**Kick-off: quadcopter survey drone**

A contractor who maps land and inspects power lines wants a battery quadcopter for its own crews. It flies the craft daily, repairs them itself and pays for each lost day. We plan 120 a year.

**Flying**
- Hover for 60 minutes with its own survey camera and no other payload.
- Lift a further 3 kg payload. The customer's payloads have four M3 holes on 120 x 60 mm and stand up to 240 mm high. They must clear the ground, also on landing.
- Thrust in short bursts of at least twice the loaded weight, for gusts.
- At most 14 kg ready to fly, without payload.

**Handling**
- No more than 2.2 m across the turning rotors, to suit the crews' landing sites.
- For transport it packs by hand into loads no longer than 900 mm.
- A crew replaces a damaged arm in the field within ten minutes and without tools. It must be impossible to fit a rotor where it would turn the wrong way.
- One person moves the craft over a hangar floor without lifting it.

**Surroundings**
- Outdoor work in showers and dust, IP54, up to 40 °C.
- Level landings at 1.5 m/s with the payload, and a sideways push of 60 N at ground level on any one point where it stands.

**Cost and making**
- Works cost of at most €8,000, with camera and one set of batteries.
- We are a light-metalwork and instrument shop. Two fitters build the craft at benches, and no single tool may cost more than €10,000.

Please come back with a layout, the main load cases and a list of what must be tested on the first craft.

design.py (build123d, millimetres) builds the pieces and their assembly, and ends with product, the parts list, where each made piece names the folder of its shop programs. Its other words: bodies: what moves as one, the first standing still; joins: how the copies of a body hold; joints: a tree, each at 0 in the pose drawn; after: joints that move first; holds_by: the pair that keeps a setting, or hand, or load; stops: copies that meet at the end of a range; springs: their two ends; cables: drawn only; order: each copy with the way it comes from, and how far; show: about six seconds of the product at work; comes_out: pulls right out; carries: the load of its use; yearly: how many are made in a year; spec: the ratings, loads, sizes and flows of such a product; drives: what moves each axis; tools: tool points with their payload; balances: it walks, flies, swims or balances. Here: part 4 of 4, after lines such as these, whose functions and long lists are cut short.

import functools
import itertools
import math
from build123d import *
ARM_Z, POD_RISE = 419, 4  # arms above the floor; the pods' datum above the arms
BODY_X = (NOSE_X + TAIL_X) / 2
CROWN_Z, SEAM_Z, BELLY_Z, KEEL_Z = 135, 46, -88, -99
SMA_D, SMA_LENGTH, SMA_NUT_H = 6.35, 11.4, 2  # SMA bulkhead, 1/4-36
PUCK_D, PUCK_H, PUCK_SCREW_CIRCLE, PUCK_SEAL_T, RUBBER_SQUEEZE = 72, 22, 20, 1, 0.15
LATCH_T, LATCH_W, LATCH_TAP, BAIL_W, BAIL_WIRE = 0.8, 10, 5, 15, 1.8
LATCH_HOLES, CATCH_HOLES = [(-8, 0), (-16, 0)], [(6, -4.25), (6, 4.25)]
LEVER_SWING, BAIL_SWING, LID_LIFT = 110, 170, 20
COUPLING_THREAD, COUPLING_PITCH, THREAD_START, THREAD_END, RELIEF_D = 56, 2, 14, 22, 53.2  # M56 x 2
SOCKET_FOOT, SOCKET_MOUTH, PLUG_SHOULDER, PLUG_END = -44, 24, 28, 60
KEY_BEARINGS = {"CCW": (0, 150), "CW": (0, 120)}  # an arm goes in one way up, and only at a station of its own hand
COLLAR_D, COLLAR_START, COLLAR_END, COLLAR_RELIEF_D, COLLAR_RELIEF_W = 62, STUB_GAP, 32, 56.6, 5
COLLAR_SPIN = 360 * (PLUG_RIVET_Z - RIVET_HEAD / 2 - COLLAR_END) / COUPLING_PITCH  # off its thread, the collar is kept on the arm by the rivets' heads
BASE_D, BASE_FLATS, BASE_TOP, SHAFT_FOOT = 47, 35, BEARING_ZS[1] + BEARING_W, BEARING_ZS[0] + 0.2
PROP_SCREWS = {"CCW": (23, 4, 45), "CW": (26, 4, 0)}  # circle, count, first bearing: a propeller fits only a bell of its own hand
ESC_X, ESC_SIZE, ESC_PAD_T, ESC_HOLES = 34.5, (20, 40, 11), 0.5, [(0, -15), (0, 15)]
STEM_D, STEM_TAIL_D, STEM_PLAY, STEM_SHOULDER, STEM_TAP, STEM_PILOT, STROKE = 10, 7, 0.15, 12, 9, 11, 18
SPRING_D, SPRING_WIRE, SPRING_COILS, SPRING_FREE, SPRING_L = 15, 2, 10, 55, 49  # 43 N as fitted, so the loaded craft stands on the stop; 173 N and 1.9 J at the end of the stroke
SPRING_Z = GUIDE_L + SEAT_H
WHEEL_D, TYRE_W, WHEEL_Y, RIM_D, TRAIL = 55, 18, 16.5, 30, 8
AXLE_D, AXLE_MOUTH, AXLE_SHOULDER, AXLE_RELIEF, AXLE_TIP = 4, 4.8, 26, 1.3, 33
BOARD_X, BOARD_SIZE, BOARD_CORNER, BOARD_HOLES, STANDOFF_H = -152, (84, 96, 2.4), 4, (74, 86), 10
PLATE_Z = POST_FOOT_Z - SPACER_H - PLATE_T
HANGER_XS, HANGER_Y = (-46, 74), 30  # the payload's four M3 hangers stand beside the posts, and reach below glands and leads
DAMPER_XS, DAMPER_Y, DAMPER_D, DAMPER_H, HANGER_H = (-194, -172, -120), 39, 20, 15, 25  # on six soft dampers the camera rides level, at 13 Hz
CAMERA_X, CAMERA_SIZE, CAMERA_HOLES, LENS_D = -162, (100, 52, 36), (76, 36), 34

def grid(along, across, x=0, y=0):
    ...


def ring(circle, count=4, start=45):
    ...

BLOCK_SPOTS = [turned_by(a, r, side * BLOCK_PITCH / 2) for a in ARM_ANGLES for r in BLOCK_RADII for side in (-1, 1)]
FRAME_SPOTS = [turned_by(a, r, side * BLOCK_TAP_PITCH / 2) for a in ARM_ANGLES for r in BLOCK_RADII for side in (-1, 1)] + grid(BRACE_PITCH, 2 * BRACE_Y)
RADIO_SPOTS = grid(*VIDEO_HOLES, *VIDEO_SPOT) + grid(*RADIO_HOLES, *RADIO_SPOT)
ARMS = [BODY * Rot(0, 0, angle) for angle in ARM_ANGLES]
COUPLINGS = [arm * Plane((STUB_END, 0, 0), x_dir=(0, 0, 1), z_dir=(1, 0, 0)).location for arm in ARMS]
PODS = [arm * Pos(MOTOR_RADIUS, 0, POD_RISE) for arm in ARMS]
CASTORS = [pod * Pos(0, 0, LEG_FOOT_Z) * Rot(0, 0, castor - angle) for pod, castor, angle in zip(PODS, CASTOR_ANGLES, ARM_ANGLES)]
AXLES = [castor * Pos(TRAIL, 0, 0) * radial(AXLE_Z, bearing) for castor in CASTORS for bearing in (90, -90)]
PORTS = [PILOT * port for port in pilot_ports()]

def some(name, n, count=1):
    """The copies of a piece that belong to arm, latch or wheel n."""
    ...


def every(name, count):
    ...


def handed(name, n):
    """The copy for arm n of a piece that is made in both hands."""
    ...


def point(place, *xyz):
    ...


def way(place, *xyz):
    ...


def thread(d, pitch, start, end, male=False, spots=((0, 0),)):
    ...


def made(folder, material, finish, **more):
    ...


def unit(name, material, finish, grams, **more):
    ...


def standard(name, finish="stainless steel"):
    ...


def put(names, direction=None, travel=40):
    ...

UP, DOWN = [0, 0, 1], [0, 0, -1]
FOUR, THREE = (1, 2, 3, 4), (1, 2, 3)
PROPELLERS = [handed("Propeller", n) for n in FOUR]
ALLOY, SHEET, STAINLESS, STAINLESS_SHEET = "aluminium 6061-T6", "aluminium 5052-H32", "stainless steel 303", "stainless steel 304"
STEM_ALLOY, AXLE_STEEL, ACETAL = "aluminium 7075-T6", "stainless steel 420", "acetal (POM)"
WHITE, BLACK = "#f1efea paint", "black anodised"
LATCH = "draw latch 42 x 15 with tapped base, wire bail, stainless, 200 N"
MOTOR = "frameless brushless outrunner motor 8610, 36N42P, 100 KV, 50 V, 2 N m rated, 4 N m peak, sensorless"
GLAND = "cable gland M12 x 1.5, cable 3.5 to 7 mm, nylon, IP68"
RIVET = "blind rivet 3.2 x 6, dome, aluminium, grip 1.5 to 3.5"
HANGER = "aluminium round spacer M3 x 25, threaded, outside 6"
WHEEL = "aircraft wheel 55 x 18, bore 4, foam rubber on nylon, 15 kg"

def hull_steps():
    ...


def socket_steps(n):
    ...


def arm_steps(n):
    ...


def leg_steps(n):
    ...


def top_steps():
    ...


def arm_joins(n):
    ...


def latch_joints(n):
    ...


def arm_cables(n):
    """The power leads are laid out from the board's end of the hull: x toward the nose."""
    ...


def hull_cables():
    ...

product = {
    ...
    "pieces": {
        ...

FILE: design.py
        "Nose plate": made("nose_plate", ALLOY, BLACK),
        "Payload plate": made("payload_plate", ALLOY, BLACK),
        "Camera plate": made("camera_plate", ALLOY, BLACK),
        "Spar": made("spar", ALLOY, "aluminium"),
        **{f"Arm socket {hand}": made(f"arm_socket_{hand.lower()}", ALLOY, BLACK, threads=thread(COUPLING_THREAD, COUPLING_PITCH, THREAD_START, THREAD_END, True)) for hand in KEY_BEARINGS},
        **{f"Arm plug {hand}": made(f"arm_plug_{hand.lower()}", ALLOY, BLACK) for hand in KEY_BEARINGS},
        "Collar": made("collar", ALLOY, BLACK, threads=thread(COUPLING_THREAD, COUPLING_PITCH, THREAD_START, PLUG_SHOULDER - COLLAR_RELIEF_W)),
        "Socket carrier": made("contact_carrier", "PA6-GF30", "black plastic"),
        "Plug carrier": made("contact_carrier", "PA6-GF30", "black plastic"),
        "Stub seal": made("stub_seal", "foam", "black foam"),
        "Arm tube": made("arm_tube", ALLOY, WHITE),
        "Motor mount": made("motor_mount", ALLOY, BLACK),
        "Lead seal": made("lead_seal", "rubber EPDM", "black rubber"),
        "Motor pod": made("motor_pod", "PA6", WHITE),
        "Pod baffle": made("pod_baffle", "foam", "black foam"),
        "Motor plate": made("motor_plate", ALLOY, BLACK),
        "Motor base": made("motor_base", ALLOY, BLACK),
        **{f"Motor bell {hand}": made(f"motor_bell_{hand.lower()}", ALLOY, BLACK) for hand in PROP_SCREWS},
        "Motor shaft": made("motor_shaft", STAINLESS, "stainless steel"),
        "Bearing spacer": made("bearing_spacer", ALLOY, "aluminium"),
        "Bearing retainer": made("bearing_retainer", STAINLESS_SHEET, "stainless steel"),
        "Hub plate": made("hub_plate", ALLOY, BLACK),
        "Leg socket": made("leg_socket", ALLOY, BLACK),
        "Leg tube": made("leg_tube", ALLOY, BLACK),
        "Stem guide": made("stem_guide", ACETAL, "black plastic"),
        "Spring seat": made("spring_seat", ACETAL, "black plastic"),
        "Leg spring": made("leg_spring", "spring steel", "zinc steel"),
        "Wheel stem": made("wheel_stem", STEM_ALLOY, "aluminium"),
        "Axle block": made("axle_block", ALLOY, BLACK),
        "Axle": made("axle", AXLE_STEEL, "stainless steel", threads=[t for end in (-1, 1) for t in thread(3, 0.5, end * (AXLE_SHOULDER + AXLE_RELIEF), end * AXLE_TIP, True)]),
        "Latch base": unit(LATCH, "stainless steel 304", "stainless steel", 2.5, threads=thread(2.5, 0.45, 0, LATCH_TAP, spots=LATCH_HOLES)),
        "Latch lever": unit(LATCH, "stainless steel 304", "stainless steel", 3),
        "Latch bail": unit(LATCH, "stainless steel 304", "stainless steel", 1.1),
        "Latch catch": unit("catch plate for draw latch 42, stainless, 250 N", "stainless steel 304", "stainless steel", 1.1),
        "Membrane vent": unit("adhesive ePTFE membrane vent 14 on a foam ring, IP67", "foam", "black", 0.1),  # the membrane over its hole is not drawn
        "Static vent": unit("adhesive acoustic vent 25 x 16, hydrophobic mesh 160 rayl, IP54", "PET", "black", 0.3),
        "Hull grommet": unit("rubber grommet for a 12 mm hole, 12 x 8, 2 mm panel", "rubber", "black rubber", 0.95, flexible=True),
        "GNSS puck": unit("GNSS receiver with compass, 72 mm puck, 5 V 0.5 W", "ASA", "black plastic", 45, threads=thread(3, 0.5, 0, 6, spots=ring(PUCK_SCREW_CIRCLE, 3, 0))),
        "Whip antenna": unit("whip antenna 900 MHz, SMA plug, 50 ohm", "TPE", "black plastic", 8, threads=thread(SMA_D, 0.706, 0, 8)),
        "Antenna jack": unit("SMA bulkhead jack with O-ring, 50 ohm, IP67", "brass", "gold", 3, threads=thread(SMA_D, 0.706, 0, SMA_LENGTH, True)),
        "Jack nut": unit("SMA panel nut 1/4-36, 8 across flats", "brass", "gold", 0.4, threads=thread(SMA_D, 0.706, 0, SMA_NUT_H)),
        "Video antenna": unit("adhesive flat antenna 70 x 15, 2.4 GHz, 50 ohm", "FR4", "black", 2),
        "Gland body": unit(GLAND, "PA6", "black plastic", 2, threads=thread(12, 1.5, 1, -7, True)),
        "Gland seal": unit(GLAND, "rubber", "black rubber", 0.6),
        "Gland dome nut": unit(GLAND, "PA6", "black plastic", 1.3),
        "Gland nut": unit(GLAND, "PA6", "black plastic", 1, threads=thread(12, 1.5, -2, -7)),
        "Arming button": unit("panel push button 12 mm, momentary, flush, 2 A, with sealing ring", "stainless steel 304", "stainless steel", 5.8, threads=thread(12, 0.75, 0, -12, True)),
        "Button nut": unit("panel nut M12 x 0.75, 14 across flats", "brass", "nickel", 1.1, threads=thread(12, 0.75, 0, 3)),
        # Each pack's balance and thermistor lead, which goes to the charger, is not drawn
        "Battery pack": unit("lithium battery pack 6S 22.2 V 27 Ah, 200 A peak, with thermistor and 60 V short-circuit protection for use in series", "lithium cells", "#2a2d33 plastic", 2550),
        "Battery strap": unit("hook-and-loop battery strap 30 x 400", "fabric", "#b0251c fabric", 8, flexible=True),
        "Flight controller": unit("flight controller with gyros, accelerometers and barometer, 5 V 3 W", "PC", "#d9661f plastic", 60),
        "Video sender": unit("digital video sender 91 x 55 x 20, 12 V 10 W", "aluminium", "grey anodised", 110),
        "Data radio": unit("data radio 66 x 47 x 17, 900 MHz, 5 V 3 W", "aluminium", "blue anodised", 65),
        "Control receiver": unit("radio control receiver 2.4 GHz, 5 V 0.5 W", "ABS", "black plastic", 12),
        "Survey camera": unit("survey camera 24 MP with lens, 12 V 8 W", "PC", "black plastic", 300, threads=thread(3, 0.5, 0, 6, spots=grid(*CAMERA_HOLES))),
        "Camera damper": unit("hollow silicone ball damper 20 x 15, 0.4 N/mm, M3 stud and tapped hole", "silicone", "#3c4044 rubber", 2.5, threads=thread(3, 0.5, 0, 6) + thread(3, 0.5, DAMPER_H, DAMPER_H + 6, True)),
        **{name: unit(HANGER, "aluminium", BLACK, 1.5, threads=thread(3, 0.5, 0, HANGER_H)) for name in ("Camera hanger", "Payload hanger")},
        "Belly spacer": unit("aluminium round spacer M3 x 20, plain, outside 6", "aluminium", "aluminium", 1.1),
        "Board standoff": unit("hexagon standoff M3 x 10, female-female, 5.5 across flats, brass", "brass", "brass", 1.76,
                               threads=thread(3, 0.5, 0, STANDOFF_H / 2) + thread(3, 0.5, STANDOFF_H, STANDOFF_H / 2)),
        "Signal plug": unit("JST GH plug, 6 ways, 50 V 1 A", "PA6", "white plastic", 0.3),
        "Lid socket": unit("JST GH lead socket, 6 ways, 50 V 1 A", "PA6", "white plastic", 1),
        "Service socket": unit("USB-C lead socket, 5 V 1.5 A", "PA6", "black plastic", 1.5),
        "Payload plug": unit("XT30 lead socket, 500 V 15 A", "PA6", "black plastic", 1.2),
        **{name: unit(RIVET, "aluminium AlMg3.5", "aluminium", 0.34, set=True) for name in ("Spar rivet", "Arm rivet")},
        "Arm outlet": unit("XT60PW-F board socket, 500 V, 60 A peak", "PA6", "yellow plastic", 5),
        "Arm lead plug": unit("XT60H-M lead plug, 500 V, 60 A peak", "PA6", "yellow plastic", 4),
        "Battery inlet": unit("keyed anti-spark board connector, shrouded 8 mm pins, 500 V, 110 A, 200 A peak", "PA6", "black plastic", 14),
        "Battery plug": unit("keyed anti-spark lead plug, 8 mm sockets, 500 V, 110 A, 200 A peak", "PA6", "black plastic", 16),
        "Arm receptacle": unit("floating blind-mate power connector, polarised, 2 power and 2 signal sockets, 60 V 60 A", "PA6", "yellow plastic", 7),
        "Arm connector": unit("blind-mate power connector, polarised, 2 power and 2 signal pins, 60 V 60 A", "PA6", "yellow plastic", 7),
        # The bullet plugs of the speed controller's leads are not drawn
        "Speed controller": unit("potted three-phase speed controller, 12S 50 V 60 A, current limit set to 45 A, back-EMF position sensing", "aluminium", "red anodised", 28,
                                 threads=thread(3, 0.5, 0, 6, spots=ESC_HOLES)),
        "Thermal pad": unit("adhesive thermal pad 20 x 40 x 0.5, punched", "acrylic", "grey", 0.8),
        "Motor stator": unit(MOTOR, "electrical steel", "#3d6b45 paint", 105),
        "Motor winding": unit(MOTOR, "copper", "copper", 55),
        "Motor rotor ring": unit(MOTOR, "steel and magnets", "nickel", 75),
        "Bearing shim": unit("shim ring 15 x 19 x 1, stainless", "stainless steel 304", "stainless steel", 0.8),
        "Wave washer": unit("wave spring washer for a 28 mm bearing seat, 27.6 x 23 x 0.3, 40 N, stainless", "stainless spring steel 301", "stainless steel", 0.43, flexible=True),
        "Seat pin": unit("slotted spring pin ISO 8752 3 x 18, heavy duty, stainless", "stainless spring steel 301", "blackened steel", 0.6, flexible=True),
        "Propeller CCW": unit("carbon fibre propeller 31 x 9.5 inch, anticlockwise, hub drilled to order on a 23 mm circle", "carbon fibre on foam", "#1e2123 plastic", 105),
        "Propeller CW": unit("carbon fibre propeller 31 x 9.5 inch, clockwise, hub drilled to order on a 26 mm circle", "carbon fibre on foam", "#1e2123 plastic", 105),
        "Wheel hub": unit(WHEEL, "PA6", "#e3d9c3 plastic", 6),
        "Tyre": unit(WHEEL, "rubber", "black rubber", 10),
        # The bearings are ordered as 6902-2RS; their rubber seals are not drawn
        "Bearing outer ring": standard("BEARING 6902"),
        "Bearing inner ring": standard("BEARING 6902"),
        "Plug seal": standard("ORING 45x1.5", "black rubber"),
        "Collar ring": standard("ORING 53x2", "black rubber"),
        "Leg ring": standard("ORING 18x1.5", "black rubber"),
        "Plug key": standard("ISO2338 5x8"),
        "Spar dowel": standard("ISO2338 3x6"),
        "Carrier dowel": standard("ISO2338 2x6"),
        "Deck nut": standard("CLINCH M3"),
        "Post stud": standard("STUD M3x8"),
        **{name: standard("ISO10511 M3") for name in ("Corner nut", "Leg nut", "Axle nut")},
        "Axle washer": standard("ISO7089 M3"),
        # Screws whose names don't say so are locked as well, by a nylon patch, which spares the plastics
        **{f"{name} screw": standard("ISO7380 M2.5x6") for name in ("Latch", "Catch")},
        **{f"{name} screw": standard("ISO7380 M3x6") for name in ("Standoff", "Board", "Damper", "Camera")},
        **{name: standard("ISO7380 M3x5") for name in ("Leg screw", "Axle screw, thread lock")},
        "Stem screw, thread lock": standard("ISO7380 M3x10"),
        "Seat screw": standard("ISO7380 M3x16"),
        **{name: standard("ISO7380 M3x6") for name in ("Frame screw, thread lock", "Controller screw, thread lock")},
        **{name: standard("ISO7380 M3x8") for name in ("Radio screw, thread lock", "Puck screw", "Hanger screw, thread lock", "Corner bolt")},

        "Hub screw, thread lock": standard("ISO7380 M3x20"),
        **{name: standard("ISO7380 M3x30") for name in ("Belly screw, thread lock", "Leg bolt")},
        "Shaft screw, thread lock": standard("ISO7380 M5x10"),
        "Deck screw, thread lock": standard("ISO4762 M3x60"),
        "Motor screw, thread lock": standard("ISO4762 M4x14"),
    },
    "bodies": {
        "airframe": ["Hull-1"],
        **{f"rotor {n}": [handed("Motor bell", n)] + [f"{name}-{n}" for name in ("Motor rotor ring", "Motor shaft", "Bearing shim", "Bearing spacer", "Bearing retainer", "Shaft screw, thread lock", "Hub plate")]
           + [PROPELLERS[n - 1], *some("Bearing inner ring", n, 2), *some("Hub screw, thread lock", n, 4)] for n in FOUR},
        "lid": ["Lid-1", "Lid frame-1", "Lid gasket-1", "Membrane vent-1", "Puck seal-1", "GNSS puck-1", "Puck backing-1", *every("Puck screw", 3), *every("Lid lug", 4),
                *every("Latch catch", 3), *every("Catch screw", 6), *every("Backing plate", 3)],
        **{f"{part} {n}": [f"Latch {part}-{n}"] for n in THREE for part in ("lever", "bail")},
        **{f"collar {n}": [f"Collar-{n}"] for n in FOUR},
        **{f"castor {n}": [f"{name}-{n}" for name in ("Wheel stem", "Spring seat", "Seat screw", "Axle block", "Stem screw, thread lock", "Axle", "Axle screw, thread lock")]
           + some("Axle washer", n, 2) + some("Axle nut", n, 2) for n in FOUR},
        **{f"wheel {k}": [f"Wheel hub-{k}", f"Tyre-{k}"] for k in range(1, 9)},
    },
    "joins": [
        *[join for n in FOUR for join in arm_joins(n)],
        *[[part, "Lower deck-1", "press"] for part in every("Deck nut", len(BLOCK_SPOTS + RADIO_SPOTS)) + every("Post stud", 8)],
        *[[damper, other, "glue"] for damper in every("Controller damper", 4) for other in ("Lower deck-1", "Flight controller-1")],
        *[[f"Battery pad-{n}", "Upper deck-1", "glue"] for n in (1, 2)],
        *[[f"Battery strap-{n}", other, how] for n in (1, 2) for other, how in ((f"Battery pack-{n}", "tie"), ("Upper deck-1", "glue"))],  # stuck under the tray, so that it stays when the pack is out; closed by hook and loop
        ["Control receiver-1", "Lower deck-1", "glue"], ["Membrane vent-1", "Lid-1", "glue"], ["Static vent-1", "Hull-1", "glue"],
        ["Lid frame-1", "Lid-1", "glue"], ["Lid gasket-1", "Lid frame-1", "glue"],
        ["Video antenna-1", "Hull-1", "glue"], ["Lid socket-1", "Upper deck-1", "glue"], ["Service socket-1", "Upper deck-1", "glue"],
        *[[grommet, "Hull-1", "snap"] for grommet in every("Hull grommet", 8)],
        *[[washer, post, "glue"] for washer, post in zip(every("Grommet washer", 8), every("Deck post", 8))],
        *[[f"{part}-{n}", shell, "glue"] for n in THREE for part, shell in (("Latch base", "Hull-1"), ("Latch catch", "Lid-1"), ("Backing plate", "Lid-1"))],  # screwed, on a bed of sealant
        *[[lug, "Lid-1", "glue"] for lug in every("Lid lug", 4)],
        *[[inlet, "Power board-1", "solder"] for inlet in every("Battery inlet", 2)],
        # The plugs hold by sprung contacts or by a latch, and come out by hand
        *[[f"Battery plug-{n}", f"Battery inlet-{n}", "press"] for n in (1, 2)],
        *[[plug, "Flight controller-1", "press"] for plug in every("Signal plug", len(PORTS))], [f"Signal plug-{len(PORTS) + 1}", "Lid socket-1", "press"],
    ],
    # With its collar off the thread each arm pulls out of its socket, and with its bolt out so does each leg; both are listed with the airframe
    "joints": [
        *[{"name": f"rotor {n}", "type": "hinge", "on": "airframe", "moves": f"rotor {n}", "at": point(pod, 0, 0, BASE_TOP), "axis": UP} for n, pod in zip(FOUR, PODS)],
        *[{"name": f"collar {n}", "type": "screw", "on": "airframe", "moves": f"collar {n}", "at": point(coupling, 0, 0, THREAD_END), "axis": way(coupling, 0, 0, 1),
           "pitch": COUPLING_PITCH, "range": [0, COLLAR_SPIN], "comes_out": True, "holds_by": [f"Collar ring-{n}", f"Collar-{n}"]} for n, coupling in zip(FOUR, COUPLINGS)],
        *[{"name": f"castor {n}", "type": "turn-slide", "on": "airframe", "moves": f"castor {n}", "at": point(castor, 0, 0, STEM_SHOULDER), "axis": UP, "range": [0, STROKE]} for n, castor in zip(FOUR, CASTORS)],
        *[{"name": f"wheel {k + 1}", "type": "hinge", "on": f"castor {k // 2 + 1}", "moves": f"wheel {k + 1}", "at": point(axle, 0, 0, WHEEL_Y), "axis": way(axle, 0, 0, 1)} for k, axle in enumerate(AXLES)],
        *[joint for n in THREE for joint in latch_joints(n)],
        # The lid rises until its lugs are clear, and is laid aside on its tether, which is shorter than its lead
        {"name": "lid", "type": "slide", "on": "airframe", "moves": "lid", "at": [BODY_X, 0, ARM_Z + SEAM_Z], "axis": UP, "range": [0, LID_LIFT], "comes_out": True, "holds_by": "hand",
         "after": {f"{part} {n}": swing for n in THREE for part, swing in (("lever", LEVER_SWING), ("bail", BAIL_SWING))}},
    ],
    "stops": [{"joint": f"castor {n}.slide", "at": end, "between": [f"{name}-{n}", f"Stem guide-{n}"]} for n in FOUR for end, name in ((0, "Spring seat"), (STROKE, "Wheel stem"))],
    "springs": [{"copy": f"Leg spring-{n}", "from": [f"castor {n}", point(castor, 0, 0, SPRING_Z)], "to": ["airframe", point(castor, 0, 0, SPRING_Z + SPRING_L)]} for n, castor in zip(FOUR, CASTORS)],
    # Direct drive. The motor can reach 4,000 rpm; its propeller takes the peak torque at 3,300 rpm and then lifts 110 N, and there the controller's 45 A limit holds it.
    "drives": [{"joint": f"rotor {n}", "by": [f"Motor stator-{n}", f"Motor rotor ring-{n}"], "rated": 2, "peak": 4, "speed": 24000} for n in FOUR],
    "tools": [{"on": "Payload hanger-3", "at": [sum(HANGER_XS) / 2, 0, ARM_Z + PLATE_Z - HANGER_H], "payload_kg": 3}],  # screwed to the four payload hangers
    "carries": [{"on": every("Payload hanger", 4), "newtons": 90}],  # the payload at 3 g
    "balances": True,
    # Rails. 44.4 V: two 6S packs, each with two 8 AWG leads and a keyed anti-spark plug (either is the isolator); the power board puts them in series and leads them through its shunts.
    #   24 A in hover, 33 A with the payload, 64 A rated, 180 A peak. The packs' protection opens only on a dead short; no fuse or contactor can stop the motors in flight.
    #   To each speed controller: an XT60 outlet, two 14 AWG leads and the arm's coupling; 16 A rated, 45 A peak. Three phase leads go on to the motor.
    # 12 V, 3 A, from a current-limited converter with a 2.5 A input fuse: video sender and, through its cable and the front gland, survey camera (1.5 A together); payload lead (1.5 A fuse, rear gland).
    # 5 V, 2 A, from a like converter behind a 1.5 A fuse, with the battery's voltage and current signals: flight controller, and from its sockets data radio, receiver and GNSS puck (through the lid socket).
    #   With the packs out, the service socket feeds the flight controller and reads its logs.
    # Signals from the flight controller: a throttle pair to each speed controller, which reads the rotor's angle from the back EMF and stops when the signal ends.
    #   The arming button blocks all four signals until it is pressed; only then can the pilot start the rotors, by radio from a distance, and he stops them the same way.
    # Leads of several cores are drawn as one cable, and their ties are not drawn
    "cables": [*hull_cables(), *[cable for n in FOUR for cable in arm_cables(n)]],
    "order": [
        *hull_steps(), *[step for n in FOUR for step in socket_steps(n)],
        put(every("Upper spar block", 4), UP, 80), put(["Upper deck-1"], UP, 80), put(every("Deck screw, thread lock", 16), UP, 100),
        put(some("Frame screw, thread lock", 2, len(FRAME_SPOTS)), UP, 15),
        *[step for n in FOUR for step in arm_steps(n) + leg_steps(n)], *top_steps(),
    ],
    "show": [
        {"move": {f"rotor {n}": 180 * hand for n, hand in zip(FOUR, (1, -1, 1, -1))}, "seconds": 1.5},
        {"move": {f"rotor {n}": 3600 * hand for n, hand in zip(FOUR, (1, -1, 1, -1))}, "seconds": 4.5, "steady": True},
    ],
    "spec": {"grams": 11100, "volts": 44.4, "watts": 1050, "ip": 54, "run_hours": 1, "use": "outdoor", "rpm": 2200,
             "loads": [{"on": "Motor bell CW-2", "newtons": 110, "way": UP}, {"on": "Wheel stem-4", "newtons": 60, "way": way(ARMS[3], 0, 1, 0)},
                       {"on": "Axle-4", "newtons": 380, "way": UP}]},  # a level landing at 1.5 m/s with the payload
}
